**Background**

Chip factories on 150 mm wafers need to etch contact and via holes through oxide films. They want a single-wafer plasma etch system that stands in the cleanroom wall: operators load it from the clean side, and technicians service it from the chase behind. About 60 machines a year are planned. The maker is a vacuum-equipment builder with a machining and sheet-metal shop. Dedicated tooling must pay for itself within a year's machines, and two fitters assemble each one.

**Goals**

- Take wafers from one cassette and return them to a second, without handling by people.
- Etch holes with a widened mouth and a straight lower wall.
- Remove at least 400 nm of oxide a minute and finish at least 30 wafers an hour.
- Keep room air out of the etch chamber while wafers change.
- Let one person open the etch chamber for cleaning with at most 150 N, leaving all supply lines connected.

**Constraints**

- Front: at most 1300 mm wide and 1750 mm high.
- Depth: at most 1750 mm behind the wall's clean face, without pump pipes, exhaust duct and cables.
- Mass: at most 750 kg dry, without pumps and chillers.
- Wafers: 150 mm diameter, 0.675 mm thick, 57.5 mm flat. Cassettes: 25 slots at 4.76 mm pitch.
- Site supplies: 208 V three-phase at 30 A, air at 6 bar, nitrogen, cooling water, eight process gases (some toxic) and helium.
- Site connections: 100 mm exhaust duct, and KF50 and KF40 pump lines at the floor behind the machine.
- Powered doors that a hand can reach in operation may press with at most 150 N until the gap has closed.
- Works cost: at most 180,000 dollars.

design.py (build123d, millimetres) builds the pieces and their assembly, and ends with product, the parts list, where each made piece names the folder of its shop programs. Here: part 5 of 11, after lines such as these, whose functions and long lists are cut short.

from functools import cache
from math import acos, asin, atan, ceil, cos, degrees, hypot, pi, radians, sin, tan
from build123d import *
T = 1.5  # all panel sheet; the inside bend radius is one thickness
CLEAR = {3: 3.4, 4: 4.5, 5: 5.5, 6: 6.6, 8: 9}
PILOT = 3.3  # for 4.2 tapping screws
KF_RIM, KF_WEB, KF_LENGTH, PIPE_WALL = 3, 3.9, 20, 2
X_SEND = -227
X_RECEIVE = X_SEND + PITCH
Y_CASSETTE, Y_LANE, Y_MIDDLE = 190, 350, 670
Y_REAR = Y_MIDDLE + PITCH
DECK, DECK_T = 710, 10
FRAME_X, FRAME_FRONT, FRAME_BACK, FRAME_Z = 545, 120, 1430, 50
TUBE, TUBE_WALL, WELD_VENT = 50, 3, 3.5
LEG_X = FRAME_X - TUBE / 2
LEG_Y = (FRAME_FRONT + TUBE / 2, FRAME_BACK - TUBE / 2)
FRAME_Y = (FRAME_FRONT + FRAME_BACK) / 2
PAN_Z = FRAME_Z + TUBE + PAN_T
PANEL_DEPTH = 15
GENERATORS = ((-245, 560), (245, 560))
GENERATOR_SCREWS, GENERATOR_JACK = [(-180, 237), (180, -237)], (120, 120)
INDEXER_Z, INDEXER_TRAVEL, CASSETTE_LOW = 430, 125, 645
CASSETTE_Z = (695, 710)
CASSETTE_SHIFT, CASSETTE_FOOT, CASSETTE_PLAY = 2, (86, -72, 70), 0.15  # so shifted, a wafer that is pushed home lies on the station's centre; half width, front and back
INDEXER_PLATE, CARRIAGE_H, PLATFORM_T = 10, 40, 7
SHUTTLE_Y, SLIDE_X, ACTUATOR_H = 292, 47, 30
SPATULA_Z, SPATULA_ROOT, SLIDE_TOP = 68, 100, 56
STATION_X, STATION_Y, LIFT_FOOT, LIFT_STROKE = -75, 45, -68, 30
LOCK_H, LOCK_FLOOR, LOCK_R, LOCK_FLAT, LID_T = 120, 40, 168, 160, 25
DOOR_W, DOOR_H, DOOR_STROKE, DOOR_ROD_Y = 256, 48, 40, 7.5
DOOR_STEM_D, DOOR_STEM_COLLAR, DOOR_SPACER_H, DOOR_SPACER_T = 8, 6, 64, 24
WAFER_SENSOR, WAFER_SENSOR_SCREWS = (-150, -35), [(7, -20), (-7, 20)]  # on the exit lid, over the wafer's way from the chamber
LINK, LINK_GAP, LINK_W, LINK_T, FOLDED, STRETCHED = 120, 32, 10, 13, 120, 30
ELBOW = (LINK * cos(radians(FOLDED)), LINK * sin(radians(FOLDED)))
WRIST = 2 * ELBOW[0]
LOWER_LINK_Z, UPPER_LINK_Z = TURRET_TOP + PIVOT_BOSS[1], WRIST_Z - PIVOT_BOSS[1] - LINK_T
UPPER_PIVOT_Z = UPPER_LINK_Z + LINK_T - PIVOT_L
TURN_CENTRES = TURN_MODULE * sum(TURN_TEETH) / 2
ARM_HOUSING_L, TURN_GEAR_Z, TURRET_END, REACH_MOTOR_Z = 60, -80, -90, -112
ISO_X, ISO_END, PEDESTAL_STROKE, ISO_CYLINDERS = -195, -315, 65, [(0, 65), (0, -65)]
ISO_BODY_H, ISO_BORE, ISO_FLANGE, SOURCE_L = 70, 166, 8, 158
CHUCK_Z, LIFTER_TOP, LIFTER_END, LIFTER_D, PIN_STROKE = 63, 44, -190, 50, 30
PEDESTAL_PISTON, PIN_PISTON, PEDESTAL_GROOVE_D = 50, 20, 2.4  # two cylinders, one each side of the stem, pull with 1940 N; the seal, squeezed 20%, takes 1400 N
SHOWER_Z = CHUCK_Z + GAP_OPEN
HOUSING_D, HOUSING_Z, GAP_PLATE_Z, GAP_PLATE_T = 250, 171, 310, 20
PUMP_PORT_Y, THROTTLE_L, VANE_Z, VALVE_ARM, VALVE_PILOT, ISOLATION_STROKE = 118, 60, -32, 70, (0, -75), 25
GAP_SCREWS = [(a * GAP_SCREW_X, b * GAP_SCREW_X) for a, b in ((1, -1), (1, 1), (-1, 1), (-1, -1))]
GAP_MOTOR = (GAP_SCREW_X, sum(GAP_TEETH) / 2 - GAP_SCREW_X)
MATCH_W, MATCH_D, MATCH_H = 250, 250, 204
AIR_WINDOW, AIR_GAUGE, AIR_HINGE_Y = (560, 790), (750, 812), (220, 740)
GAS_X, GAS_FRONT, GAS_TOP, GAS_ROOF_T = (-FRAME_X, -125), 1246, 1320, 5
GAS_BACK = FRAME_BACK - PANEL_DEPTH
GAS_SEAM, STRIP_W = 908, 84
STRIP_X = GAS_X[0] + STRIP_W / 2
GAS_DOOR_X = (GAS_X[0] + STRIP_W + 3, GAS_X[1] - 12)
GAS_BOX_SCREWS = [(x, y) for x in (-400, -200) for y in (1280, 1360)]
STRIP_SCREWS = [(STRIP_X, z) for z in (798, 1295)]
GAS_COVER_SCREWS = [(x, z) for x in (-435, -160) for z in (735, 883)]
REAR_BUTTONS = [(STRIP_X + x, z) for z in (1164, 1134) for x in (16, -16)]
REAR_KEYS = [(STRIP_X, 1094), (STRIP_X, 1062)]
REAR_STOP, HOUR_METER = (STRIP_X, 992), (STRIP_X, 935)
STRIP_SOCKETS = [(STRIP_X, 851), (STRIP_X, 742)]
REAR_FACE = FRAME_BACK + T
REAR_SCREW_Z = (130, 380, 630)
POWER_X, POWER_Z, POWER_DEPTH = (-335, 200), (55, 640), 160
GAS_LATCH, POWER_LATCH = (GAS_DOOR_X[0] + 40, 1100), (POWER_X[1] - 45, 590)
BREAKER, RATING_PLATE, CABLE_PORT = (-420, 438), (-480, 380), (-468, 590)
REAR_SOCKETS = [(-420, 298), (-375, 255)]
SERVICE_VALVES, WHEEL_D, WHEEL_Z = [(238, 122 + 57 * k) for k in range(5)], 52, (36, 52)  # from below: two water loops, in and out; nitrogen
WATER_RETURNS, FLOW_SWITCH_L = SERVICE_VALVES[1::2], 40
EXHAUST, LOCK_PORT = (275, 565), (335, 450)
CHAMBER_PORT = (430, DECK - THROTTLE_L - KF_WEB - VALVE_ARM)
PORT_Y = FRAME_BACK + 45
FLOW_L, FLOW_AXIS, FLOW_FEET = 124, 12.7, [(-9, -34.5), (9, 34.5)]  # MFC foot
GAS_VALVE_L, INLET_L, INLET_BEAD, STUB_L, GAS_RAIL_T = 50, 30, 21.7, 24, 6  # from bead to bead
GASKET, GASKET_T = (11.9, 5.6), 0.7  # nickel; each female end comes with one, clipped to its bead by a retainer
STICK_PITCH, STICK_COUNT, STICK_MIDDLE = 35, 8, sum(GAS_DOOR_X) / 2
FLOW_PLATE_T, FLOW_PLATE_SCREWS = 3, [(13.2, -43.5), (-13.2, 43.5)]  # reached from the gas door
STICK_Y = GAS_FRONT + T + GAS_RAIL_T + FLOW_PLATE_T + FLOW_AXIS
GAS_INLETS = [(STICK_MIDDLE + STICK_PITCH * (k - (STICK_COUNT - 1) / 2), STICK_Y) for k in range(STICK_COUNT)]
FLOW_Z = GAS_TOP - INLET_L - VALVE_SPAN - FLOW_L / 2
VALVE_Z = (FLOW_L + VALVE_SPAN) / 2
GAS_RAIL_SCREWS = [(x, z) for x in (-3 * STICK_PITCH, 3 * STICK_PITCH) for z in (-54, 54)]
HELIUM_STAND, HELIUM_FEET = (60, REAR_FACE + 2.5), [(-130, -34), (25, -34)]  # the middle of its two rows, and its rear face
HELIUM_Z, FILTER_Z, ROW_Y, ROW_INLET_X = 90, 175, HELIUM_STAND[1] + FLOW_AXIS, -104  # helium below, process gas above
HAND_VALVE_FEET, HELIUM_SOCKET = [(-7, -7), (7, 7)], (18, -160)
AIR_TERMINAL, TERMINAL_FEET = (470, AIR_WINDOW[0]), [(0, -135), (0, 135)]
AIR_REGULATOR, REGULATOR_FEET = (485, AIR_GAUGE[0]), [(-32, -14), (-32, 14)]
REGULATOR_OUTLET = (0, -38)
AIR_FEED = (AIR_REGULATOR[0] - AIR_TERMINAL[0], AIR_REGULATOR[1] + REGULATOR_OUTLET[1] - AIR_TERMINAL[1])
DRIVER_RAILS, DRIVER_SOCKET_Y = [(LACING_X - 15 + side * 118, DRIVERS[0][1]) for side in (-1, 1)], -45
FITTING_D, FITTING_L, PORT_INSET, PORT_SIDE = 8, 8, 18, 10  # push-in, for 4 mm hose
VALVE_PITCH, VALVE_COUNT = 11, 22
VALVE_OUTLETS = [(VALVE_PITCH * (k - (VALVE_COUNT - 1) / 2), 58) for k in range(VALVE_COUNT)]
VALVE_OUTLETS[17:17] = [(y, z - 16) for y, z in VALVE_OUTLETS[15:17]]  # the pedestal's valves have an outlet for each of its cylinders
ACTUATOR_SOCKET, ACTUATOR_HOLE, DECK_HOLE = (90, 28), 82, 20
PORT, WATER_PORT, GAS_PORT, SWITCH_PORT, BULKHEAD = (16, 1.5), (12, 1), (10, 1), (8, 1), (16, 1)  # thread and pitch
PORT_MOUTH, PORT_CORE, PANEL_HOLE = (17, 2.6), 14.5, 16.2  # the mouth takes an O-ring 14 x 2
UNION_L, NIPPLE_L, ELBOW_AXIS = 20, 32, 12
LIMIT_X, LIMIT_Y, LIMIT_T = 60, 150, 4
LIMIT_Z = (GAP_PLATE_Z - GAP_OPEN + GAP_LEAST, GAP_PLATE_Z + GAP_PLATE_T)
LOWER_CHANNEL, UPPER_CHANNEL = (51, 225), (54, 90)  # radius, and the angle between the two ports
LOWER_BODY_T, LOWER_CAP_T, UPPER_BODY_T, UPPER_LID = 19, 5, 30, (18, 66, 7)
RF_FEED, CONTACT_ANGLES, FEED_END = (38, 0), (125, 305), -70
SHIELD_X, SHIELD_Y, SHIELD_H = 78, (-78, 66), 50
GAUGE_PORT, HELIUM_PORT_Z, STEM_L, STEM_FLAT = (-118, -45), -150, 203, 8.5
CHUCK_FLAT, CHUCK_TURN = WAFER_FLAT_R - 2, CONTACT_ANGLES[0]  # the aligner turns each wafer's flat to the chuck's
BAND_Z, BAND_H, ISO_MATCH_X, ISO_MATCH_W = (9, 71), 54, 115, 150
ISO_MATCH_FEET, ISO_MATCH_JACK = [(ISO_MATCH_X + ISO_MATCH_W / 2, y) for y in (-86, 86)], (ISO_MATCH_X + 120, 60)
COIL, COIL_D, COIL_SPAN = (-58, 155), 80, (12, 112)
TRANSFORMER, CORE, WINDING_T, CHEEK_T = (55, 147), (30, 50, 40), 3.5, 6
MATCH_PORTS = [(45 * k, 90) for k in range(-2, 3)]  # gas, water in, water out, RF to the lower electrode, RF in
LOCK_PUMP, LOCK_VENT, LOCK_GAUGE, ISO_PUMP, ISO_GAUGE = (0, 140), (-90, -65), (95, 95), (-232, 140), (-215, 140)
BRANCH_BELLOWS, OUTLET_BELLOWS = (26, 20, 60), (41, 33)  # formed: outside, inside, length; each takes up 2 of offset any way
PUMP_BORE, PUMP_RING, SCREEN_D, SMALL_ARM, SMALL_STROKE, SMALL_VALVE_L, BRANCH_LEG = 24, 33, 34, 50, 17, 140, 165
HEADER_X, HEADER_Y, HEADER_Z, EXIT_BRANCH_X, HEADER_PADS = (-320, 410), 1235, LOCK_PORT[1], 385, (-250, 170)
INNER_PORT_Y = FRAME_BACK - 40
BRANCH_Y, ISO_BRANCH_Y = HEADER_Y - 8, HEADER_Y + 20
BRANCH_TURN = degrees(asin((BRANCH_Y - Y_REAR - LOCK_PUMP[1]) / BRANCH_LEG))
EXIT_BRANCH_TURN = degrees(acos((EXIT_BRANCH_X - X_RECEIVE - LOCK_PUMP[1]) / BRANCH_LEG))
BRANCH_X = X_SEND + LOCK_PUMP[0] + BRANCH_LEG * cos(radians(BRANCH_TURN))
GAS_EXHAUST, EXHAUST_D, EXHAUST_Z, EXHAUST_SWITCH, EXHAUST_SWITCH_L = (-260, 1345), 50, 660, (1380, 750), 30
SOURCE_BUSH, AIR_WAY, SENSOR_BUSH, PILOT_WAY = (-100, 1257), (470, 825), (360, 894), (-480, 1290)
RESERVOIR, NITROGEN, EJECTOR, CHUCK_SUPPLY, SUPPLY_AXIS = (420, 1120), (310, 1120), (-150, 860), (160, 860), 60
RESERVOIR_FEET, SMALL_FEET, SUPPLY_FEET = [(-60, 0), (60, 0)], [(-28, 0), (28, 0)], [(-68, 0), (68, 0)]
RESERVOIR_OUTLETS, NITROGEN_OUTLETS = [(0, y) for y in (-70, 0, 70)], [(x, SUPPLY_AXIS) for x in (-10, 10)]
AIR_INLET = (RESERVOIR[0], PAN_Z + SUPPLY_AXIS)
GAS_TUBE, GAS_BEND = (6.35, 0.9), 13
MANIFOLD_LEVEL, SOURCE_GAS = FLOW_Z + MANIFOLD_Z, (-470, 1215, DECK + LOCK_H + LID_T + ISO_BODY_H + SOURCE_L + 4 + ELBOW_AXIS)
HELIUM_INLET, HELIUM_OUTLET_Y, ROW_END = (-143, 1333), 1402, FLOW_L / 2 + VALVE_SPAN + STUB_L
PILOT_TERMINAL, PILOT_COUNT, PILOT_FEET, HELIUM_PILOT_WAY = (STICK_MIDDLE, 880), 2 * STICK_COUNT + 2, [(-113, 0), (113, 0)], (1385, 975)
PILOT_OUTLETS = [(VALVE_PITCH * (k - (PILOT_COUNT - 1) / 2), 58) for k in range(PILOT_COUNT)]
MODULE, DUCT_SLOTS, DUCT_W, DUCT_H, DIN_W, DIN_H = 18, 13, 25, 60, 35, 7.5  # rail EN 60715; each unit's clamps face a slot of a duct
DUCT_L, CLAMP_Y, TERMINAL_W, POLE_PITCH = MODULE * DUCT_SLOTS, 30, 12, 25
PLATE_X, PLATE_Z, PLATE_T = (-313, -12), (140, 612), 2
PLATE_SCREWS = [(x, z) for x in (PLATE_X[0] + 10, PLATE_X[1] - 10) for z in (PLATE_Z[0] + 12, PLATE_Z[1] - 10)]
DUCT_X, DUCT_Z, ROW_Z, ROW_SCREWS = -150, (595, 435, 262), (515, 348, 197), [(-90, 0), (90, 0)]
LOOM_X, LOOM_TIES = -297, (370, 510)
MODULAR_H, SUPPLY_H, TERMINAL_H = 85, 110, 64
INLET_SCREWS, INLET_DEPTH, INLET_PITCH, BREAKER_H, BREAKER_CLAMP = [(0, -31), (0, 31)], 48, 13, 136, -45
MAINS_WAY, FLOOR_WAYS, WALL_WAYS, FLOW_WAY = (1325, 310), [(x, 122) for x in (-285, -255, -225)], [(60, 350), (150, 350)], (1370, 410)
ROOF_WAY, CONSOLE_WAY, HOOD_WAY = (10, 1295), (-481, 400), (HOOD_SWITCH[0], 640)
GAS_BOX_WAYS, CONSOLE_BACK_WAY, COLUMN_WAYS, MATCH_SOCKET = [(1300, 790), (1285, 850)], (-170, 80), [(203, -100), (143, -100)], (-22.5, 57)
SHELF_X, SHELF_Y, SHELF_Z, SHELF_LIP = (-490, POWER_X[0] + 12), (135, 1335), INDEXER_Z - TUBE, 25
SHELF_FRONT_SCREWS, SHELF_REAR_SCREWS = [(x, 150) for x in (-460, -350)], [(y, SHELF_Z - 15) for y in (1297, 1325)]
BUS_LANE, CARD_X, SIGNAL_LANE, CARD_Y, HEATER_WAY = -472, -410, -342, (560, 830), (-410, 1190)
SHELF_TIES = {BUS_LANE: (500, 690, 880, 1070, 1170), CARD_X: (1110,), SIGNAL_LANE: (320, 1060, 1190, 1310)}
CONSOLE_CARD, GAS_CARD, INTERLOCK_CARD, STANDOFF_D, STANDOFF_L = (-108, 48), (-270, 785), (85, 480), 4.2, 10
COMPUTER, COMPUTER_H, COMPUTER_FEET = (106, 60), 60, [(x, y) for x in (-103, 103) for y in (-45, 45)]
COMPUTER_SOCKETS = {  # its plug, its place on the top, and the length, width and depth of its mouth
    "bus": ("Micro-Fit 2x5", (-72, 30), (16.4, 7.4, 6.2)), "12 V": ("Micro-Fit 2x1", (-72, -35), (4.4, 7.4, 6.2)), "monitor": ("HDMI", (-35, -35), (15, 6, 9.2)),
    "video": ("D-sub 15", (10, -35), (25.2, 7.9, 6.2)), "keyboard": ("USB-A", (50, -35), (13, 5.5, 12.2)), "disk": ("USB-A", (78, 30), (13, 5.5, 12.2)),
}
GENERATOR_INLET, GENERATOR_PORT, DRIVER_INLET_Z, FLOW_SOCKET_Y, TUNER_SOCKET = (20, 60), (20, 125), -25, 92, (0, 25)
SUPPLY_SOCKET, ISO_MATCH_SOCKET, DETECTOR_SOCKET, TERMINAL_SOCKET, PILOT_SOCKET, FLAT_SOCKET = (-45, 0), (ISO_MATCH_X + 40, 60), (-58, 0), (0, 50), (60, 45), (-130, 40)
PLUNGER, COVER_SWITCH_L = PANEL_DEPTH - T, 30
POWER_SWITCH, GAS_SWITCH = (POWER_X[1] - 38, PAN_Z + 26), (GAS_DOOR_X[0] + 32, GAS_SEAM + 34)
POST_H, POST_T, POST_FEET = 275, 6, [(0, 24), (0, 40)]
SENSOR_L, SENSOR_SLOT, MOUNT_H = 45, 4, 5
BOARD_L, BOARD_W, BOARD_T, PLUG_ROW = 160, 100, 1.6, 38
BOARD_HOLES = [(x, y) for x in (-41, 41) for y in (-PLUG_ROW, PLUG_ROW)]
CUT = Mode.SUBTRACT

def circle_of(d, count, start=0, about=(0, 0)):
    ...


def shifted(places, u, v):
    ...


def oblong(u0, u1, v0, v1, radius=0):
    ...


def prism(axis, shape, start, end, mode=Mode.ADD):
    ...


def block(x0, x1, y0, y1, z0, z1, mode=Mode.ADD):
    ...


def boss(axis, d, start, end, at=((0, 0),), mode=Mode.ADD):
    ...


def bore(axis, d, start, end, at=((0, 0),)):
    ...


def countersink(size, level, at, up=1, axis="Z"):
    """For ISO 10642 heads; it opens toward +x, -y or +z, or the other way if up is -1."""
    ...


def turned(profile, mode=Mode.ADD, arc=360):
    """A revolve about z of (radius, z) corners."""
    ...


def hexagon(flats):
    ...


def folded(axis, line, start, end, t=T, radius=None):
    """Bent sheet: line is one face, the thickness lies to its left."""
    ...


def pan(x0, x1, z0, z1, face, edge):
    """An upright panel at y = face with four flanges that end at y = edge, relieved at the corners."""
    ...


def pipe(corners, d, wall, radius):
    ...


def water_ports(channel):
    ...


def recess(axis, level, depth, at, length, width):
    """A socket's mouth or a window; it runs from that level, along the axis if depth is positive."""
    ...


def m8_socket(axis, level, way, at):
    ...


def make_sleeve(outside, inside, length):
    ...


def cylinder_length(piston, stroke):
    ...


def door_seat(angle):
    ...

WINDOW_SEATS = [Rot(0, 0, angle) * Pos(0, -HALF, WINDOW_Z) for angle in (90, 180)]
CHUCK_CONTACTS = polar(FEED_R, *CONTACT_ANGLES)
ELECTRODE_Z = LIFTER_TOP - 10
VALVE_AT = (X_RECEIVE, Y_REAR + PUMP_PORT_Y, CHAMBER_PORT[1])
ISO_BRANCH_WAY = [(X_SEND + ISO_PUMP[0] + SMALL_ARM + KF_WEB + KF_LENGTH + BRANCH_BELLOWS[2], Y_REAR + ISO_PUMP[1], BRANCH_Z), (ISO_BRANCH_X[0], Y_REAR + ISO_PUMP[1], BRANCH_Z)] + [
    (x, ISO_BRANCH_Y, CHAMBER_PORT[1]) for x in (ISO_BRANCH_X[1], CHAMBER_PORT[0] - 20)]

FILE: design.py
def make_hinge_socket():
    with BuildPart() as part:
        boss("Z", 10, 0, 30)
        block(0, 6, -2, 2, 0, 30)
        bore("Z", 5.1, 0, 21)
    return part.part


def make_latch_housing():
    with BuildPart() as part:
        turned([(4.05, -16), (8, -16), (8, 0), (11, 0), (10, 4), (4.05, 4)])
    return part.part


def make_latch_insert():
    seat = -PANEL_DEPTH - T
    with BuildPart() as part:
        boss("Z", 8, seat, 4)
        boss("Z", 14, 4, 6)
        block(-2.7, 2.7, -2.7, 2.7, seat - 2.5, seat)
        block(-6, 6, -1, 1, 4.8, 6, CUT)
        bore("Z", 4, seat - 2.5, -8)
    return part.part


def make_latch_tongue():
    with BuildPart() as part:
        prism("Z", oblong(-7, 34, -7, 7, 4), 0, 3)
        block(-2.75, 2.75, -2.75, 2.75, 0, 3, CUT)
    return part.part


# ---- Gas box and rear
def make_gas_box():
    left, right = GAS_X
    with BuildPart() as part:
        folded("Z", [(left, GAS_BACK - T), (left, GAS_FRONT), (right, GAS_FRONT), (right, GAS_BACK - T)], DECK + T, GAS_TOP - GAS_ROOF_T)
        bore("Y", CLEAR[4], GAS_FRONT, GAS_FRONT + T, shifted(GAS_RAIL_SCREWS, STICK_MIDDLE, FLOW_Z) + shifted(PILOT_FEET, *PILOT_TERMINAL))
        bore("Y", 18, GAS_FRONT, GAS_FRONT + T, [SOURCE_GAS[::2]])  # the exhaust draws air in round the tubes
        bore("X", 12, right - T, right, [(STICK_Y, MANIFOLD_LEVEL)])
        prism("X", oblong(HELIUM_OUTLET_Y - 6, FRAME_BACK, DECK + HELIUM_Z - 6, DECK + HELIUM_Z + 6, 5), right - T, right, CUT)
        bore("X", DECK_HOLE, right - T, right, [HELIUM_PILOT_WAY, *GAS_BOX_WAYS])
        bore("X", PANEL_HOLE, right - T, right, [EXHAUST_SWITCH])
        bore("Y", STANDOFF_D, GAS_FRONT, GAS_FRONT + T, shifted(BOARD_HOLES, *GAS_CARD))
    return part.part


def gas_box_end(t=T):
    prism("Z", [(GAS_X[0], GAS_BACK - T), (GAS_X[0], GAS_FRONT, 2 * T), (GAS_X[1], GAS_FRONT, 2 * T), (GAS_X[1], GAS_BACK - T)], 0, t)


def make_gas_box_roof():
    """A plate: the inlets are screwed down onto it, and it takes the pull of the site's lines."""
    with BuildPart() as part:
        gas_box_end(GAS_ROOF_T)
        bore("Z", BULKHEAD[0], 0, GAS_ROOF_T, GAS_INLETS + [HELIUM_INLET])
    return part.part


def make_gas_box_floor():
    with BuildPart() as part:
        gas_box_end()
        bore("Z", CLEAR[5], 0, T, GAS_BOX_SCREWS)
        bore("Z", EXHAUST_D + 2, 0, T, [GAS_EXHAUST])
        bore("Z", DECK_HOLE, 0, T, [PILOT_WAY])
    return part.part


def switch_ear(at, start, end):
    """It stands in a corner of a door's opening and carries the door's switch."""
    x, z = at
    prism("Y", oblong(x - 24, x + 24, z - 24, z + 24, 5), start, end)
    bore("Y", PANEL_HOLE, start, end, [at])


def make_gas_box_frame():
    left, right = GAS_DOOR_X
    with BuildPart() as part:
        block(*GAS_X, -T, 0, DECK, GAS_TOP)
        prism("Y", oblong(left + 14, right - 14, GAS_SEAM + 16, GAS_TOP - 18, 5), -T, 0, CUT)
        prism("Y", oblong(left + 36, right - 36, DECK + 18, GAS_SEAM - 16, 5), -T, 0, CUT)
        for low, high in ((722, 775), (820, 1195)):
            prism("Y", oblong(STRIP_X - 32, STRIP_X + 32, low, high, 5), -T, 0, CUT)
        switch_ear(GAS_SWITCH, -T, 0)
    return part.part


def make_gas_door():
    with BuildPart() as part:
        pan(*GAS_DOOR_X, GAS_SEAM + 1, GAS_TOP, 0, -PANEL_DEPTH)
        bore("Y", 16.2, -T, 0, [GAS_LATCH])
    return part.part


def make_gas_cover():
    with BuildPart() as part:
        pan(GAS_DOOR_X[0], GAS_X[1], DECK + 1, GAS_SEAM - 1, 0, -PANEL_DEPTH)
        bore("Y", CLEAR[4], -T, 0, GAS_COVER_SCREWS)
    return part.part


def make_rear_strip():
    with BuildPart() as part:
        pan(GAS_X[0], GAS_X[0] + STRIP_W, DECK + 1, GAS_TOP, 0, -PANEL_DEPTH)
        bore("Y", CLEAR[4], -T, 0, STRIP_SCREWS)
        bore("Y", 16.2, -T, 0, REAR_BUTTONS + REAR_KEYS)
        bore("Y", 22.3, -T, 0, [REAR_STOP, HOUR_METER, *STRIP_SOCKETS])
    return part.part


def make_hour_meter():
    with BuildPart() as part:
        prism("Z", oblong(-26, 26, -15, 15, 2), 0, 6)
        block(-19, 19, -6, 6, 5, 6, CUT)
        boss("Z", 22, -30, 0)
    return part.part


def make_round_socket():
    with BuildPart() as part:
        prism("Z", oblong(-20, 20, -20, 20, 4), 0, 3)
        boss("Z", 30, 3, 20)
        boss("Z", 22, -20, 0)
        bore("Z", 24, 8, 20)
    return part.part


REAR_SCREWS = [(x, z) for x in (-LEG_X, LEG_X) for z in REAR_SCREW_Z]
BREAKER_SCREWS = [(0, -58), (0, 58)]

def make_rear_panel():
    x, z = BREAKER
    with BuildPart() as part:
        block(-FRAME_X, FRAME_X, 0, T, FRAME_Z, DECK)
        prism("Y", oblong(POWER_X[0] + 20, POWER_X[1] - 20, PAN_Z + 8, POWER_Z[1] - 20, 5), 0, T, CUT)
        switch_ear(POWER_SWITCH, 0, T)
        block(x - 16, x + 16, 0, T, z - 46, z + 46, CUT)
        bore("Y", CLEAR[4], 0, T, shifted(BREAKER_SCREWS, x, z) + shifted(INLET_SCREWS, *CABLE_PORT))
        bore("Y", CLEAR[5], 0, T, REAR_SCREWS)
        bore("Y", 22.3, 0, T, REAR_SOCKETS + SERVICE_VALVES)
        bore("Y", PANEL_HOLE, 0, T, [AIR_INLET])
        for d, at in ((44, CABLE_PORT), (EXHAUST_D + 0.4, EXHAUST), (40.1, LOCK_PORT), (80, CHAMBER_PORT)):
            bore("Y", d, 0, T, [at])
    return part.part


def make_rating_plate():
    with BuildPart() as part:
        prism("Z", oblong(-32, 32, -55, 55, 3), 0, T)
    return part.part


def make_main_breaker():
    with BuildPart() as part:
        block(-38, 38, -BREAKER_H / 2, BREAKER_H / 2, -70, 0)
        block(-15.5, 15.5, -45, 45, 0, 6)
        block(-9, 9, 4, 16, 6, 22)
        bore("Z", 4, -10, 0, BREAKER_SCREWS)
        for side in (-1, 1):
            bore("Y", 7, side * (BREAKER_H / 2 - 12), side * BREAKER_H / 2, [(POLE_PITCH * k, BREAKER_CLAMP) for k in (-1, 0, 1)])
    return part.part


POWER_BOX_X = (POWER_X[0] + 12, POWER_X[1] - 2)
DRIVER_RAIL_SCREWS = [hole for at in DRIVER_RAILS for hole in shifted(ROW_SCREWS, *at)]


def make_power_box():
    left, right = POWER_BOX_X
    with BuildPart() as part:
        folded("Z", [(left, 0), (left, -POWER_DEPTH), (right, -POWER_DEPTH), (right, 0)], PAN_Z, POWER_Z[1] - 10)
        bore("Y", PILOT, -POWER_DEPTH, T - POWER_DEPTH, DRIVER_RAIL_SCREWS)
        bore("Y", CLEAR[4], -POWER_DEPTH, T - POWER_DEPTH, [(x, HEADER_Z) for x in HEADER_PADS])
        bore("Y", STANDOFF_D, -POWER_DEPTH, T - POWER_DEPTH, shifted(BOARD_HOLES, *INTERLOCK_CARD))
        bore("Y", DECK_HOLE, -POWER_DEPTH, T - POWER_DEPTH, FLOOR_WAYS + WALL_WAYS)
        bore("X", DECK_HOLE, left, left + T, shifted([MAINS_WAY], -FRAME_BACK, 0))
        bore("X", DECK_HOLE, right - T, right, shifted([FLOW_WAY], -FRAME_BACK, 0))
        bore("X", CLEAR[4], left, left + T, shifted(SHELF_REAR_SCREWS, -FRAME_BACK, 0))
        for z in (*range(135, 200, 8), *range(540, 605, 8)):  # cooling air
            prism("X", oblong(-125, -35, z, z + 4, 1.5), left, right, CUT)
    return part.part


def make_power_box_roof():
    with BuildPart() as part:
        block(*POWER_BOX_X, -POWER_DEPTH, 0, 0, T)
        bore("Z", DECK_HOLE, 0, T, shifted([ROOF_WAY], 0, -FRAME_BACK))
    return part.part


def make_power_door():
    with BuildPart() as part:
        pan(*POWER_X, *POWER_Z, PANEL_DEPTH, 0)
        bore("Y", 16.2, PANEL_DEPTH - T, PANEL_DEPTH, [POWER_LATCH])
    return part.part


def make_service_valve():
    """An angle valve: its shank passes the panel at z = 0, and the site's line comes from +x."""
    low, top = WHEEL_Z
    with BuildPart() as part:
        boss("Z", 22, -20, 0)
        prism("Z", oblong(-15, 15, -15, 15, 5), 0, 30)
        boss("X", 18, 15, 44, [(0, 16)])
        prism("X", shifted(hexagon(22), 0, 16), 24, 40)
        boss("Z", 18, 30, low)
        boss("Z", 10, low, top - 3)
        turned([(0, top - 3), (9, top - 3), (9, top + 3, 3), (0, top + 3)])
        bore("Z", 8, -20, 24)
        bore("X", 12, 0, 44, [(0, 16)])
    return part.part


def make_valve_wheel():
    low, top = WHEEL_Z
    with BuildPart() as part:
        turned([(5.03, low + 0.1), (WHEEL_D / 2, low + 0.1), (WHEEL_D / 2, top - 3), (WHEEL_D / 2 - 3, top), (13, top), (10, top - 3.1), (5.03, top - 3.1)])
        bore("Z", 12, low, top, circle_of(WHEEL_D + 7, 8))
    return part.part


def make_round_plug():
    with BuildPart() as part:
        boss("Z", 24, 8, 20)
        turned([(0, 20), (17, 20), (17, 62, 8), (0, 62)])
        boss("Y", 24, 0, 40, [(0, 44)])
    return part.part


# ---- Gas sticks, helium and air
def male_end(tip, way):
    """Face seal 1/4 male, with its tip at that height."""
    boss("Z", 12.2, tip, tip - way * 4.8)
    boss("Z", 14.29, tip - way * 4.8, tip - way * 15.7)


def female_end(bead, way):
    """Face seal 1/4 female, with its bead at that height and the gasket on it."""
    prism("Z", hexagon(19.05), *sorted((bead - way * 7.9, bead + way * 12.7)))
    bore("Z", 14.29, bead, bead + way * 13)
    turned(oblong(GASKET[1] / 2, GASKET[0] / 2, bead, bead + way * GASKET_T))


def make_flow_controller():
    with BuildPart() as part:
        block(-14, 14, -FLOW_AXIS, FLOW_AXIS, -39, 39)
        prism("Y", oblong(-14, 14, -38, 38, 3), FLOW_AXIS, 110)
        recess("Z", -38, 6.2, (0, FLOW_SOCKET_Y), 11.4, 16.5)
        prism("Z", hexagon(15.9), 15.7 - FLOW_L / 2, FLOW_L / 2 - 15.7)
        for way in (-1, 1):
            male_end(way * FLOW_L / 2, way)
        bore("Z", 4.6, -FLOW_L, FLOW_L)
        bore("Y", 4, -FLOW_AXIS, -4, FLOW_FEET)
    return part.part


def make_plated_controller():
    """On its maker's mounting plate: two face seals and two screws from the front set it free."""
    with BuildPart() as part:
        add(make_flow_controller())
        prism("Y", oblong(-17, 17, -49, 49, 2), -FLOW_AXIS - FLOW_PLATE_T, -FLOW_AXIS)
        boss("Y", 4, -FLOW_AXIS, -4, FLOW_FEET)
        bore("Y", CLEAR[4], -FLOW_AXIS - FLOW_PLATE_T, -FLOW_AXIS, FLOW_PLATE_SCREWS)
    return part.part


def make_gas_valve():
    bead = GAS_VALVE_L / 2
    with BuildPart() as part:
        block(-13, 13, -11, 13, -13, 13)
        boss("Y", 22, 13, 30)
        boss("Y", 32, 30, 72)
        boss("Z", 9, -bead, bead)
        for way in (-1, 1):
            female_end(way * bead, way)
        bore("Z", 4.6, -bead, bead)
        bore("Y", 5, 66, 72)
    return part.part


def make_gas_inlet():
    with BuildPart() as part:
        prism("Z", hexagon(19.05), 0, 6)
        boss("Z", 14.29, 15.7 - INLET_L, 0)
        boss("Z", BULKHEAD[0], -9, 0)
        male_end(-INLET_L, -1)
        male_end(INLET_BEAD - 0.4, 1)
        with Locations((0, 0, INLET_BEAD - 0.8)):
            Torus(7.85 / 2, 0.8)
        bore("Z", 4.6, -INLET_L, 22)
    return part.part


def make_manifold_stub():
    with BuildPart() as part:
        boss("Z", 9, 0, 4)
        prism("Z", hexagon(15.9), 4, STUB_L - 15.7)
        male_end(STUB_L, 1)
        bore("Z", 4.6, 0, STUB_L)
    return part.part


def manifold(sticks):
    """The outlet is at +x, a socket for 6.35 tube."""
    end = STICK_PITCH * (sticks - 1) + 9
    with BuildPart() as part:
        block(-8, end, -8, 8, -8, 8)
        bore("X", 4.6, -3, end)
        bore("X", 6.4, end - 4, end)
        bore("Z", 4.6, 0, 8, [(STICK_PITCH * k, 0) for k in range(sticks)])
    return part.part


def make_main_manifold():
    return manifold(STICK_COUNT - 2)


def make_isotropic_manifold():
    return manifold(2)


def to_row(y, z):
    """The corners of a tube from beside the gas box to the start of a row on the helium stand."""
    return [(ROW_INLET_X, y, DECK + z), (ROW_INLET_X, ROW_Y, DECK + z), (HELIUM_STAND[0] - ROW_END, ROW_Y, DECK + z)]


MAIN_GAS_WAY = [(GAS_INLETS[-1][0] + 5, STICK_Y, MANIFOLD_LEVEL), (ROW_INLET_X, STICK_Y, MANIFOLD_LEVEL), (ROW_INLET_X, 1345, MANIFOLD_LEVEL), *to_row(1345, FILTER_Z)]
SOURCE_GAS_WAY = [(GAS_INLETS[0][0] - 5, STICK_Y, MANIFOLD_LEVEL), (SOURCE_GAS[0], STICK_Y, MANIFOLD_LEVEL), (SOURCE_GAS[0], STICK_Y, SOURCE_GAS[2]), SOURCE_GAS]
HELIUM_WAY = [(*HELIUM_INLET, GAS_TOP - INLET_L - STUB_L), (*HELIUM_INLET, DECK + HELIUM_Z), (HELIUM_INLET[0], HELIUM_OUTLET_Y, DECK + HELIUM_Z), *to_row(HELIUM_OUTLET_Y, HELIUM_Z)]


def gas_tube(corners):
    with BuildPart() as part:
        pipe(corners, *GAS_TUBE, GAS_BEND)
    return part.part


def make_main_gas_tube():
    return gas_tube(MAIN_GAS_WAY)


def make_source_gas_tube():
    return gas_tube(SOURCE_GAS_WAY)


def make_helium_tube():
    return gas_tube(HELIUM_WAY)


def make_female_gland():
    """The face of its gasket is at z = 0."""
    with BuildPart() as part:
        female_end(GASKET_T, -1)
        boss("Z", 9, 8, STUB_L)
        bore("Z", 4.6, 0, STUB_L)
    return part.part


def make_pilot_terminal():
    """Its back at y = 0."""
    half = VALVE_PITCH * PILOT_COUNT / 2 + 4
    with BuildPart() as part:
        block(-half - 18, half + 18, 0, 8, -20, 20)
        block(-half, half, 8, 70, -30, 30)
        with GridLocations(VALVE_PITCH, 0, PILOT_COUNT, 1):
            block(-5, 5, 70, 112, -26, 30)
        boss("Z", FITTING_D, 30, 30 + FITTING_L, PILOT_OUTLETS)
        boss("Z", 10, -30 - FITTING_L, -30, PILOT_OUTLETS[:1])
        bore("Y", 4, 0, 8, PILOT_FEET)
        m8_socket("Z", -30, 1, PILOT_SOCKET)
    return part.part


def make_reservoir():
    with BuildPart() as part:
        boss("Y", 100, -120, 120, [(0, SUPPLY_AXIS)])
        fillet(part.edges().filter_by(GeomType.CIRCLE), 25)
        block(-68, 68, -40, 40, 0, 3)
        block(-25, 25, -40, 40, 3, 20)
        boss("Y", 18, 120, 150, [(0, SUPPLY_AXIS)])
        boss("Z", 12, SUPPLY_AXIS, 2 * SUPPLY_AXIS, RESERVOIR_OUTLETS)
        boss("X", 24, -85, 0, [(70, SUPPLY_AXIS + 15)])  # pressure switch
        bore("Z", CLEAR[5], 0, 3, RESERVOIR_FEET)
    return part.part


def make_nitrogen_regulator():
    with BuildPart() as part:
        block(-36, 36, -20, 20, 0, 3)
        boss("Z", 34, 3, 2 * SUPPLY_AXIS)
        block(-20, 20, -20, 20, SUPPLY_AXIS - 20, SUPPLY_AXIS + 20)
        boss("Y", 12, 20, 20 + FITTING_L, [(0, SUPPLY_AXIS)])
        boss("Y", 10, -20 - FITTING_L, -20, NITROGEN_OUTLETS)
        bore("Z", CLEAR[5], 0, 3, SMALL_FEET)
    return part.part


def make_ejector():
    with BuildPart() as part:
        block(-36, 36, -10, 10, 0, 3)
        block(-20, 20, -10, 10, 3, 75)
        boss("Y", 10, 10, 10 + FITTING_L, [(0, SUPPLY_AXIS)])
        boss("Z", FITTING_D, 75, 75 + FITTING_L)
        bore("Z", CLEAR[5], 0, 3, SMALL_FEET)
    return part.part


def make_chuck_supply():
    with BuildPart() as part:
        block(-76, 76, -20, 20, 0, 3)
        prism("Z", oblong(-60, 60, -30, 30, 3), 0, 90)
        bore("Z", CLEAR[5], 0, 3, SUPPLY_FEET)
        m8_socket("Z", 90, -1, SUPPLY_SOCKET)
    return part.part


def make_flow_switch():
    """It screws onto the inner end of a water return's valve."""
    with BuildPart() as part:
        prism("Z", hexagon(27), -12, FLOW_SWITCH_L - 10)
        boss("Z", 14, FLOW_SWITCH_L - 10, FLOW_SWITCH_L)
        bore("Z", 22, -12, 0)
        bore("Z", 7, 0, FLOW_SWITCH_L)
    return part.part


def make_helium_stand():
    """It stands at the deck's rear edge; helium control and the process gas's filter hang on its back."""
    feet = [(v, HELIUM_Z - u) for u, v in FLOW_FEET] + [(v - VALVE_Z, FILTER_Z - u) for u, v in HAND_VALVE_FEET]
    with BuildPart() as part:
        folded("X", [(-50, 0), (0, 0), (0, 216)], -155, 50, GAS_RAIL_T, 9)
        prism("Y", oblong(-40, 70, HELIUM_Z + 35, 240, 10), -GAS_RAIL_T, 0, CUT)
        bore("Z", CLEAR[5], 0, GAS_RAIL_T, HELIUM_FEET)
        bore("Y", CLEAR[4], -GAS_RAIL_T, 0, feet)
        countersink(4, -GAS_RAIL_T, feet, axis="Y")
    return part.part


def make_helium_controller():
    """The gas runs along z. Its transducer's can and its electronics hang toward +x, past the deck's edge."""
    with BuildPart() as part:
        block(-14, 14, -FLOW_AXIS, FLOW_AXIS, -39, 39)
        prism("Z", hexagon(15.9), 15.7 - FLOW_L / 2, FLOW_L / 2 - 15.7)
        for way in (-1, 1):
            male_end(way * FLOW_L / 2, way)
        boss("Y", 26, FLOW_AXIS, 52, [(0, -18)])  # control valve
        boss("X", 14, 14, 52, [(3, 22)])
        boss("X", 44, 52, 135, [(12, 22)])
        block(14, 56, -10, 10, -39, -15)
        prism("Y", oblong(56, 142, -182, -12, 3), -10, 30)
        recess("X", 56, 6.2, HELIUM_SOCKET, 16.5, 11.4)
        bore("Z", 4.6, -FLOW_L, FLOW_L)
        bore("Y", 4, -FLOW_AXIS, -4, FLOW_FEET)
    return part.part


def make_hand_valve():
    bead = GAS_VALVE_L / 2
    with BuildPart() as part:
        block(-13, 13, -FLOW_AXIS, 13, -13, 13)
        boss("Y", 20, 13, 34)
        boss("Y", 40, 34, 52)
        bore("Y", 10, 34, 52, circle_of(45, 6))
        boss("Z", 9, -bead, bead)
        for way in (-1, 1):
            female_end(way * bead, way)
        bore("Z", 4.6, -bead, bead)
        bore("Y", 4, -FLOW_AXIS, -4, HAND_VALVE_FEET)
    return part.part


def make_gas_filter():
    with BuildPart() as part:
        turned([(0, -36), (19, -36, 5), (19, 36, 5), (0, 36)])
        prism("Z", hexagon(15.9), 15.7 - FLOW_L / 2, FLOW_L / 2 - 15.7)
        for way in (-1, 1):
            male_end(way * FLOW_L / 2, way)
        bore("Z", 4.6, -FLOW_L, FLOW_L)
    return part.part


def make_gas_rail():
    with BuildPart() as part:
        block(-4 * STICK_PITCH, 4 * STICK_PITCH, 0, GAS_RAIL_T, -60, 60)
        bore("Y", 4, 0, GAS_RAIL_T, GAS_RAIL_SCREWS + [p for x, _ in GAS_INLETS for p in shifted(FLOW_PLATE_SCREWS, x - STICK_MIDDLE, 0)])
    return part.part


def make_valve_terminal():
    with BuildPart() as part:
        block(-20, 20, -143, 143, 0, 6)
        block(-30, 30, -125, 125, 6, 70)
        with GridLocations(0, VALVE_PITCH, 1, VALVE_COUNT):
            block(-30, 26, -5, 5, 70, 112)
        boss("X", FITTING_D, -30 - FITTING_L, -30, VALVE_OUTLETS)
        block(6, 24, 125, AIR_FEED[1] + 8, 6, 20)
        boss("Z", 12, 20, 20 + FITTING_L, [AIR_FEED])
        bore("Z", CLEAR[5], 0, 6, TERMINAL_FEET)
        m8_socket("Y", -125, 1, TERMINAL_SOCKET)
    return part.part


def make_air_regulator():
    axis = AIR_GAUGE[1] - DECK
    with BuildPart() as part:
        prism("Y", [(-40, 0), (-20, 0), (-20, axis + 15), (-24, axis + 15), (-24, 6), (-40, 6)], -20, 20)
        block(-20, 20, -20, 20, axis - 20, axis + 20)
        boss("Z", 32, axis - 65, axis - 20)
        boss("Y", 12, REGULATOR_OUTLET[1], 20 + FITTING_L, [(0, axis)])
        boss("Z", 14, axis - FITTING_L, axis + 8, [REGULATOR_OUTLET])
        boss("X", 43, 20, 44, [(0, axis)])
        bore("X", 38, 42, 44, [(0, axis)])
        bore("Z", CLEAR[5], 0, 6, REGULATOR_FEET)
    return part.part


# ---- Power box. Rails, ducts and the units on the rails stand on the mounting plate at y = 0.
def make_mains_inlet():
    """NEMA L21-30, behind the panel at z = 0; the neutral's pin is not used."""
    with BuildPart() as part:
        boss("Z", 50, -INLET_DEPTH, 0)
        prism("Z", oblong(-10, 10, -38, 38, 6), -10, 0)
        bore("Z", 44, -26, 0)
        boss("Z", 5, -26, -4)
        with PolarLocations(13, 4, 45):
            block(-0.8, 0.8, -4, 4, -26, -7)
        bore("Z", 6, -INLET_DEPTH, 12 - INLET_DEPTH, [(INLET_PITCH * k, 8) for k in (-1, 0, 1)] + [(0, -12)])
        bore("Z", 4, -10, 0, INLET_SCREWS)
    return part.part


def make_mounting_plate():
    with BuildPart() as part:
        prism("Y", oblong(*PLATE_X, *PLATE_Z, 3), -PLATE_T, 0)
        bore("Y", CLEAR[4], -PLATE_T, 0, PLATE_SCREWS)
        bore("Y", 4, -PLATE_T, 0, [p for z in DUCT_Z + ROW_Z for p in shifted(ROW_SCREWS, DUCT_X, z)])
        for at in [(LOOM_X + side * 6, z) for z in LOOM_TIES for side in (-1, 1)]:  # for cable ties
            recess("Y", 0, -PLATE_T, at, 3, 8)
    return part.part


def make_din_rail():
    lip = DIN_W / 2
    with BuildPart() as part:
        folded("X", [(DIN_H - 1, lip), (DIN_H - 1, 13.5), (0, 13.5), (0, -13.5), (DIN_H - 1, -13.5), (DIN_H - 1, -lip)], -DUCT_L / 2, DUCT_L / 2, 1, 0.8)
        bore("Y", CLEAR[4], 0, 1, ROW_SCREWS)
    return part.part


def make_wire_duct():
    x, z = DUCT_L / 2, DUCT_W / 2
    with BuildPart() as part:
        block(-x, x, 0, DUCT_H, -z, z)
        block(-x, x, T, DUCT_H, T - z, z - T, CUT)
        for side in (-1, 1):
            block(-x, x, DUCT_H - 6, DUCT_H - 2, side * (z - 0.5), side * z, CUT)
        with GridLocations(MODULE, 0, DUCT_SLOTS, 1):
            block(-6, 6, 10, DUCT_H, -z, z, CUT)
        bore("Y", CLEAR[4], 0, T, ROW_SCREWS)
    return part.part


def make_duct_lid():
    z = DUCT_W / 2
    side = [(DUCT_H, z), (DUCT_H - 2, z), (DUCT_H - 2, z - 0.5), (DUCT_H - 5, z), (DUCT_H - 5, z + 1), (DUCT_H + T, z + 1)]
    with BuildPart() as part:
        prism("X", side + [(y, -z) for y, z in side[::-1]], -DUCT_L / 2, DUCT_L / 2)
    return part.part


def rail_housing(width, height, depth):
    """It hooks over the rail's upper lip; a sprung catch snaps under the lower one."""
    x, lip = width / 2, DIN_W / 2
    block(-x, x, 3, depth, -height / 2, height / 2)
    side = [(3, lip), (DIN_H - 1, lip - 0.5), (DIN_H - 1, lip), (DIN_H, lip)]
    prism("X", side + [(y, -z) for y, z in side[::-1]], -x, x, CUT)
    block(-x, x, 3, 18, -lip - 3, -lip - 1.5, CUT)


def screw_clamps(height, depth, count, pitch, sides=(-1, 1)):
    """The wires' funnels in the top (1) and the bottom (-1), and the wells of their screws in the front."""
    row = [pitch * (k - (count - 1) / 2) for k in range(count)]
    for side in sides:
        bore("Z", min(7, pitch - 2), side * (height / 2 - 4), side * height / 2, [(x, CLAMP_Y) for x in row])
        bore("Y", min(6, pitch - 2), depth - 4, depth, [(x, side * (height / 2 - 9)) for x in row])


def modular_unit(poles):
    """DIN 43880."""
    rail_housing(poles * MODULE, MODULAR_H, 52)
    block(-poles * MODULE / 2, poles * MODULE / 2, 52, 72, -22.5, 22.5)
    screw_clamps(MODULAR_H, 52, poles, MODULE)


def make_contactor():
    with BuildPart() as part:
        modular_unit(4)
        bore("Z", 3, MODULAR_H / 2 - 4, MODULAR_H / 2, [(x, CLAMP_Y + 14) for x in (-3, 3)])  # the coil's clamps
        recess("Y", 72, -1, (0, 8), 14, 6)
    return part.part


def make_branch_breaker():
    with BuildPart() as part:
        modular_unit(2)
        prism("X", [(72, -4), (82, 4), (82, 10), (72, 8)], -15, 15)
    return part.part


def make_power_supply(width, depth):
    with BuildPart() as part:
        rail_housing(width, SUPPLY_H, depth)
        for side, count in ((-1, 3), (1, 5)):
            screw_clamps(SUPPLY_H, depth, count, 7.5, [side])
            for y in range(50, depth - 10, 9):
                recess("Z", side * SUPPLY_H / 2, -2 * side, (0, y), width - 16, 4)
    return part.part


def make_heater_controller():
    with BuildPart() as part:
        rail_housing(2 * MODULE, TERMINAL_H, 100)
        screw_clamps(TERMINAL_H, 100, 3, 10)
        for side in (-1, 1):  # thermocouple and bus
            bore("Z", 3, side * (TERMINAL_H / 2 - 4), side * TERMINAL_H / 2, [(x, CLAMP_Y + 20) for x in (-2.5, 2.5)])
        recess("Y", 100, -1, (0, 4), 26, 12)
    return part.part


def make_terminal():
    with BuildPart() as part:
        rail_housing(TERMINAL_W, TERMINAL_H, 48)
        block(-TERMINAL_W / 2, TERMINAL_W / 2, 48, 55, -14, 14)
        screw_clamps(TERMINAL_H, 48, 1, TERMINAL_W)
    return part.part


# ---- Controls
def make_board():
    with BuildPart() as part:
        block(-BOARD_L / 2, BOARD_L / 2, -BOARD_W / 2, BOARD_W / 2, 0, BOARD_T)
        bore("Z", 3.2, 0, BOARD_T, BOARD_HOLES)
    return part.part


def make_standoff():
    return make_sleeve(STANDOFF_D, 3, STANDOFF_L)


def make_card_shelf():
    left, right = SHELF_X
    with BuildPart() as part:
        folded("Y", [(right, -SHELF_LIP), (right, 0), (left, 0), (left, -SHELF_LIP)], *SHELF_Y, PLATE_T)
        bore("Z", CLEAR[5], -PLATE_T, 0, SHELF_FRONT_SCREWS)
        bore("X", PILOT, right - PLATE_T, right, shifted(SHELF_REAR_SCREWS, 0, -SHELF_Z))
        bore("Z", STANDOFF_D, -PLATE_T, 0, [(CARD_X + v, y + u) for y in CARD_Y for u, v in BOARD_HOLES])
        bore("Z", DECK_HOLE, -PLATE_T, 0, [HEATER_WAY])
        for at in [(x + side * 5, y) for x, row in SHELF_TIES.items() for y in row for side in (-1, 1)]:  # for cable ties
            recess("Z", 0, -PLATE_T, at, 3, 8)
    return part.part


def make_computer():
    with BuildPart() as part:
        prism("Z", oblong(-95, 95, -60, 60, 4), 0, COMPUTER_H)
        block(-109, 109, -52, 52, 0, 2)
        with GridLocations(8, 120, 21, 2):  # cooling ribs
            block(-2, 2, -8, 8, 6, COMPUTER_H, CUT)
        for _, at, (length, width, depth) in COMPUTER_SOCKETS.values():
            recess("Z", COMPUTER_H, -depth, at, length, width)
        bore("Z", CLEAR[3], 0, 2, COMPUTER_FEET)
    return part.part


def make_cover_switch():
    """Its flange bears on z = 0; the ball plunger is drawn pressed in."""
    with BuildPart() as part:
        turned([(0, -COVER_SWITCH_L), (7, -COVER_SWITCH_L), (7, -14), (8, -14), (8, 0), (6, 0), (6, 9), (4, 9), (4, PLUNGER, 3), (0, PLUNGER)])
        prism("Z", hexagon(19), 0, 3)
    return part.part


def make_switch_post():
    with BuildPart() as part:
        folded("X", [(0, POST_H + 18), (0, 0), (50, 0)], -15, 15, POST_T, 9)
        bore("Y", PANEL_HOLE, 0, POST_T, [(0, POST_H)])
        bore("Z", CLEAR[5], 0, POST_T, POST_FEET)
    return part.part


def make_cylinder_switch():
    """Its foot sits in the cylinder's slot, below z = 0; the lead leaves at +x."""
    with BuildPart() as part:
        block(-SENSOR_L / 2, SENSOR_L / 2, -SENSOR_SLOT / 2, SENSOR_SLOT / 2, -SENSOR_SLOT, 0)
        prism("X", oblong(-3, 3, 0, 7, 1), -SENSOR_L / 2, SENSOR_L / 2)
        bore("Z", 2.5, 5, 7, [(6 - SENSOR_L / 2, 0)])  # its clamping screw
    return part.part


def make_tie_mount():
    """The bundle lies along x."""
    with BuildPart() as part:
        prism("Z", oblong(-9.5, 9.5, -9.5, 9.5, 2), 0, T)
        block(-4.5, 4.5, -3, 3, T, MOUNT_H)
        block(-2.5, 2.5, -3, 3, T, MOUNT_H - T, CUT)
    return part.part


# ---- Places. A way is the direction in which a piece's own +z points.
WAYS = {"+X": Rot(0, 90, 0), "-X": Rot(0, -90, 0), "+Y": Rot(-90, 0, 0), "-Y": Rot(90, 0, 0), "+Z": Rot(0, 0, 0), "-Z": Rot(180, 0, 0)}
MACHINE = [Pos(0, 0, 0)]


def facing(way, level, at=((0, 0),), on=MACHINE):
    spot = {"X": lambda u, v: Pos(level, u, v), "Y": lambda u, v: Pos(u, level, v), "Z": lambda u, v: Pos(u, v, level)}[way[1]]
    return [frame * spot(u, v) * WAYS[way] for frame in on for u, v in at]


def on(frames, *places):
    return [frame * place for frame in frames for place in places]


def up(frames, *heights):
    return on(frames, *[Pos(0, 0, z) for z in heights])


CORNERS = [(x, y) for y in LEG_Y for x in (-LEG_X, LEG_X)]
SIDES = [Pos(side * FRAME_X, FRAME_Y) * Rot(0, 0, side * 90) for side in (-1, 1)]
INDEXERS = [Pos(x, Y_CASSETTE, INDEXER_Z) for x in (X_SEND, X_RECEIVE)]
CARRIAGES = [frame * Pos(0, 0, INDEXER_PLATE + z - CASSETTE_LOW) for frame, z in zip(INDEXERS, CASSETTE_Z)]
CASSETTES = [Pos(x, Y_CASSETTE, z) for x, z in zip((X_SEND, X_RECEIVE), CASSETTE_Z)]
CASSETTE_SEATS = on(CASSETTES, Pos(0, CASSETTE_SHIFT))
FILLED_SLOTS = range(13, 22)
SHUTTLE = [Pos(X_SEND + SLIDE_X, SHUTTLE_Y, DECK)]
AIR_SLIDE = [Pos(X_SEND + SLIDE_X, Y_CASSETTE + SPATULA_ROOT, DECK + ACTUATOR_H)]
RISER = [Pos(X_SEND + SLIDE_X, Y_LANE + SPATULA_ROOT, DECK)]
STATION_RAIL = [Pos(X_SEND + STATION_X, Y_LANE + STATION_Y, DECK) * Rot(0, 0, 90)]
STATION = [Pos(X_SEND, Y_MIDDLE, DECK)]
ENTRANCE, EXIT = [Pos(X_SEND, Y_REAR, DECK)], [Pos(X_RECEIVE, Y_MIDDLE, DECK) * Rot(0, 0, -90)]
LOCKS = ENTRANCE + EXIT
DOORS = on(ENTRANCE, door_seat(0), door_seat(90)) + on(EXIT, door_seat(0), door_seat(-90))
DOOR_RODS = on(DOORS, Pos(0, DOOR_ROD_Y))
DOOR_CYLINDERS = up(DOOR_RODS, -DOOR_SPACER_H)
DOOR_DRIVES = [(f"Door cylinder-{k + 1}", f"Door rod-{k + 1}") for k in range(len(DOORS))]
ARMS = on(LOCKS, Rot(0, 0, -90))
TURN_MOTORS = on(LOCKS, Pos(TURN_CENTRES, 0))
REACH_MOTORS = on(ARMS, Pos(0, 0, REACH_MOTOR_Z))
SHOULDER_B, ELBOW_A, ELBOW_B, WRIST_A, WRIST_B = Pos(-LINK_GAP, 0), Pos(*ELBOW), Pos(ELBOW[0] - LINK_GAP, ELBOW[1]), Pos(WRIST, 0), Pos(WRIST - LINK_GAP, 0)
DRIVE_LINKS = on(ARMS, Pos(0, 0, LOWER_LINK_Z) * Rot(0, 0, FOLDED))

IDLER_LINKS = on(ARMS, ELBOW_B * Pos(0, 0, LOWER_LINK_Z) * Rot(0, 0, FOLDED + 180))
FORE_LINKS = on(ARMS, ELBOW_A * Pos(0, 0, UPPER_LINK_Z) * Rot(0, 0, -FOLDED))
GUIDE_LINKS = on(ARMS, ELBOW_B * Pos(0, 0, UPPER_LINK_Z) * Rot(0, 0, -FOLDED))
PIVOTS = on(ARMS, *up([ELBOW_A, ELBOW_B, SHOULDER_B], LOWER_LINK_Z), *up([ELBOW_A, WRIST_A, ELBOW_B, WRIST_B], UPPER_PIVOT_Z))
WRISTS = on(ARMS, WRIST_A)
CHAMBER = [Pos(X_RECEIVE, Y_REAR, DECK)]
ISO = on(ENTRANCE, Pos(ISO_X, 0))
SOURCE = up(ISO, LOCK_H + LID_T)
SOURCE_BOX = up(SOURCE, ISO_BODY_H)
SOURCE_BANDS = up(SOURCE_BOX, *BAND_Z)
PEDESTAL_CYLINDERS = facing("-Z", -cylinder_length(PEDESTAL_PISTON, PEDESTAL_STROKE), ISO_CYLINDERS, ISO)
LIFTERS, LIFTER_CARRIERS = ISO + CHAMBER, ["pedestal", "frame"]
WINDOWS = on(CHAMBER, *WINDOW_SEATS)
GAP_POSTS = on(CHAMBER, *[Pos(x, y) * Rot(0, 0, 0 if x > 0 else 180) for x, y in GAP_SCREWS])
GAP_DRIVE = on(CHAMBER, Pos(*GAP_MOTOR))
THROTTLE = on(CHAMBER, Pos(0, PUMP_PORT_Y))
VANE = up(THROTTLE, VANE_Z)
VALVE = [Pos(*VALVE_AT)]
KF50_JOINTS = facing("+Z", VALVE_ARM + KF_WEB / 2, on=VALVE) + on(facing("+X", VALVE_ARM + KF_WEB / 2, on=VALVE), Rot(0, 0, 90)) + facing("+Y", PORT_Y + KF_WEB / 2, [CHAMBER_PORT])
KF40_JOINTS = facing("+Y", PORT_Y + KF_WEB / 2, [LOCK_PORT]) + on(facing("+Y", INNER_PORT_Y - KF_WEB / 2, [LOCK_PORT]), Rot(0, 0, 90))
LOCK_VALVES = on(ENTRANCE, Pos(*LOCK_PUMP) * Rot(0, 0, BRANCH_TURN), Pos(*ISO_PUMP)) + on(EXIT, Pos(*LOCK_PUMP) * Rot(0, 0, EXIT_BRANCH_TURN + 90))
KF25_JOINTS = facing("+X", SMALL_ARM + KF_WEB / 2, [(0, -SMALL_ARM)], LOCK_VALVES)
GAUGE_SEATS = facing("-Z", 0, [GAUGE_PORT], CHAMBER) + facing("+Z", LOCK_H + LID_T, [ISO_GAUGE], ENTRANCE)
WAFER_SENSOR_SEAT = on(EXIT, Pos(*WAFER_SENSOR, LOCK_H + LID_T))
KF16_JOINTS = on(GAUGE_SEATS[:1], Pos(0, 0, NIPPLE_L + KF_WEB / 2)) + on(GAUGE_SEATS[1:], Pos(0, 0, NIPPLE_L + KF_WEB / 2) * Rot(0, 0, 90))
HEADER = [Pos(0, HEADER_Y, HEADER_Z)]
BELLOWS_SEATS = facing("+Z", HEADER_Z + TUBE / 2, [(BRANCH_X, BRANCH_Y)]) + facing("+X", -BRANCH_BELLOWS[2], on=[Pos(ISO_BRANCH_WAY[0])]) + facing("-Y", -TUBE / 2, [(EXIT_BRANCH_X, 0)], HEADER)
AHEAD, BEHIND = Pos(0, 0, KF_WEB / 2), Rot(180, 0, 0) * Pos(0, 0, KF_WEB / 2)
MATCH = up(CHAMBER, GAP_PLATE_Z + GAP_PLATE_T)
MATCH_WALL = T - MATCH_D / 2
COIL_SEAT, TRANSFORMER_SEAT = (facing("+Y", MATCH_WALL, [at], MATCH) for at in (COIL, TRANSFORMER))
CORE_SEAT = up(TRANSFORMER_SEAT, CHEEK_T + WINDING_T)
BULKHEADS = facing("+Y", MATCH_D / 2, MATCH_PORTS[:3], MATCH) + facing("+Y", REAR_FACE, [AIR_INLET])
RF_JACKS = facing("+Y", MATCH_D / 2, MATCH_PORTS[3:], MATCH) + facing("-Z", -SHIELD_H, [RF_FEED], CHAMBER)
RF_PLUGS = RF_JACKS + facing("+Y", 75, [ISO_MATCH_JACK], SOURCE) + facing("+Y", 225, [GENERATOR_JACK], facing("+Z", PAN_Z, GENERATORS))
WATER_POSTS = facing("+Z", ELECTRODE_Z, water_ports(LOWER_CHANNEL), CHAMBER)
CONTACT_SEATS, CHUCK = facing("+Z", ELECTRODE_Z, CHUCK_CONTACTS, CHAMBER), on(CHAMBER, Pos(0, 0, CHUCK_Z) * Rot(0, 0, CHUCK_TURN))
ELECTRODE_TOP = up(CHAMBER, SHOWER_Z + 8 + UPPER_BODY_T)
LIMITS = [(LIMIT_Y, z) for z in LIMIT_Z]
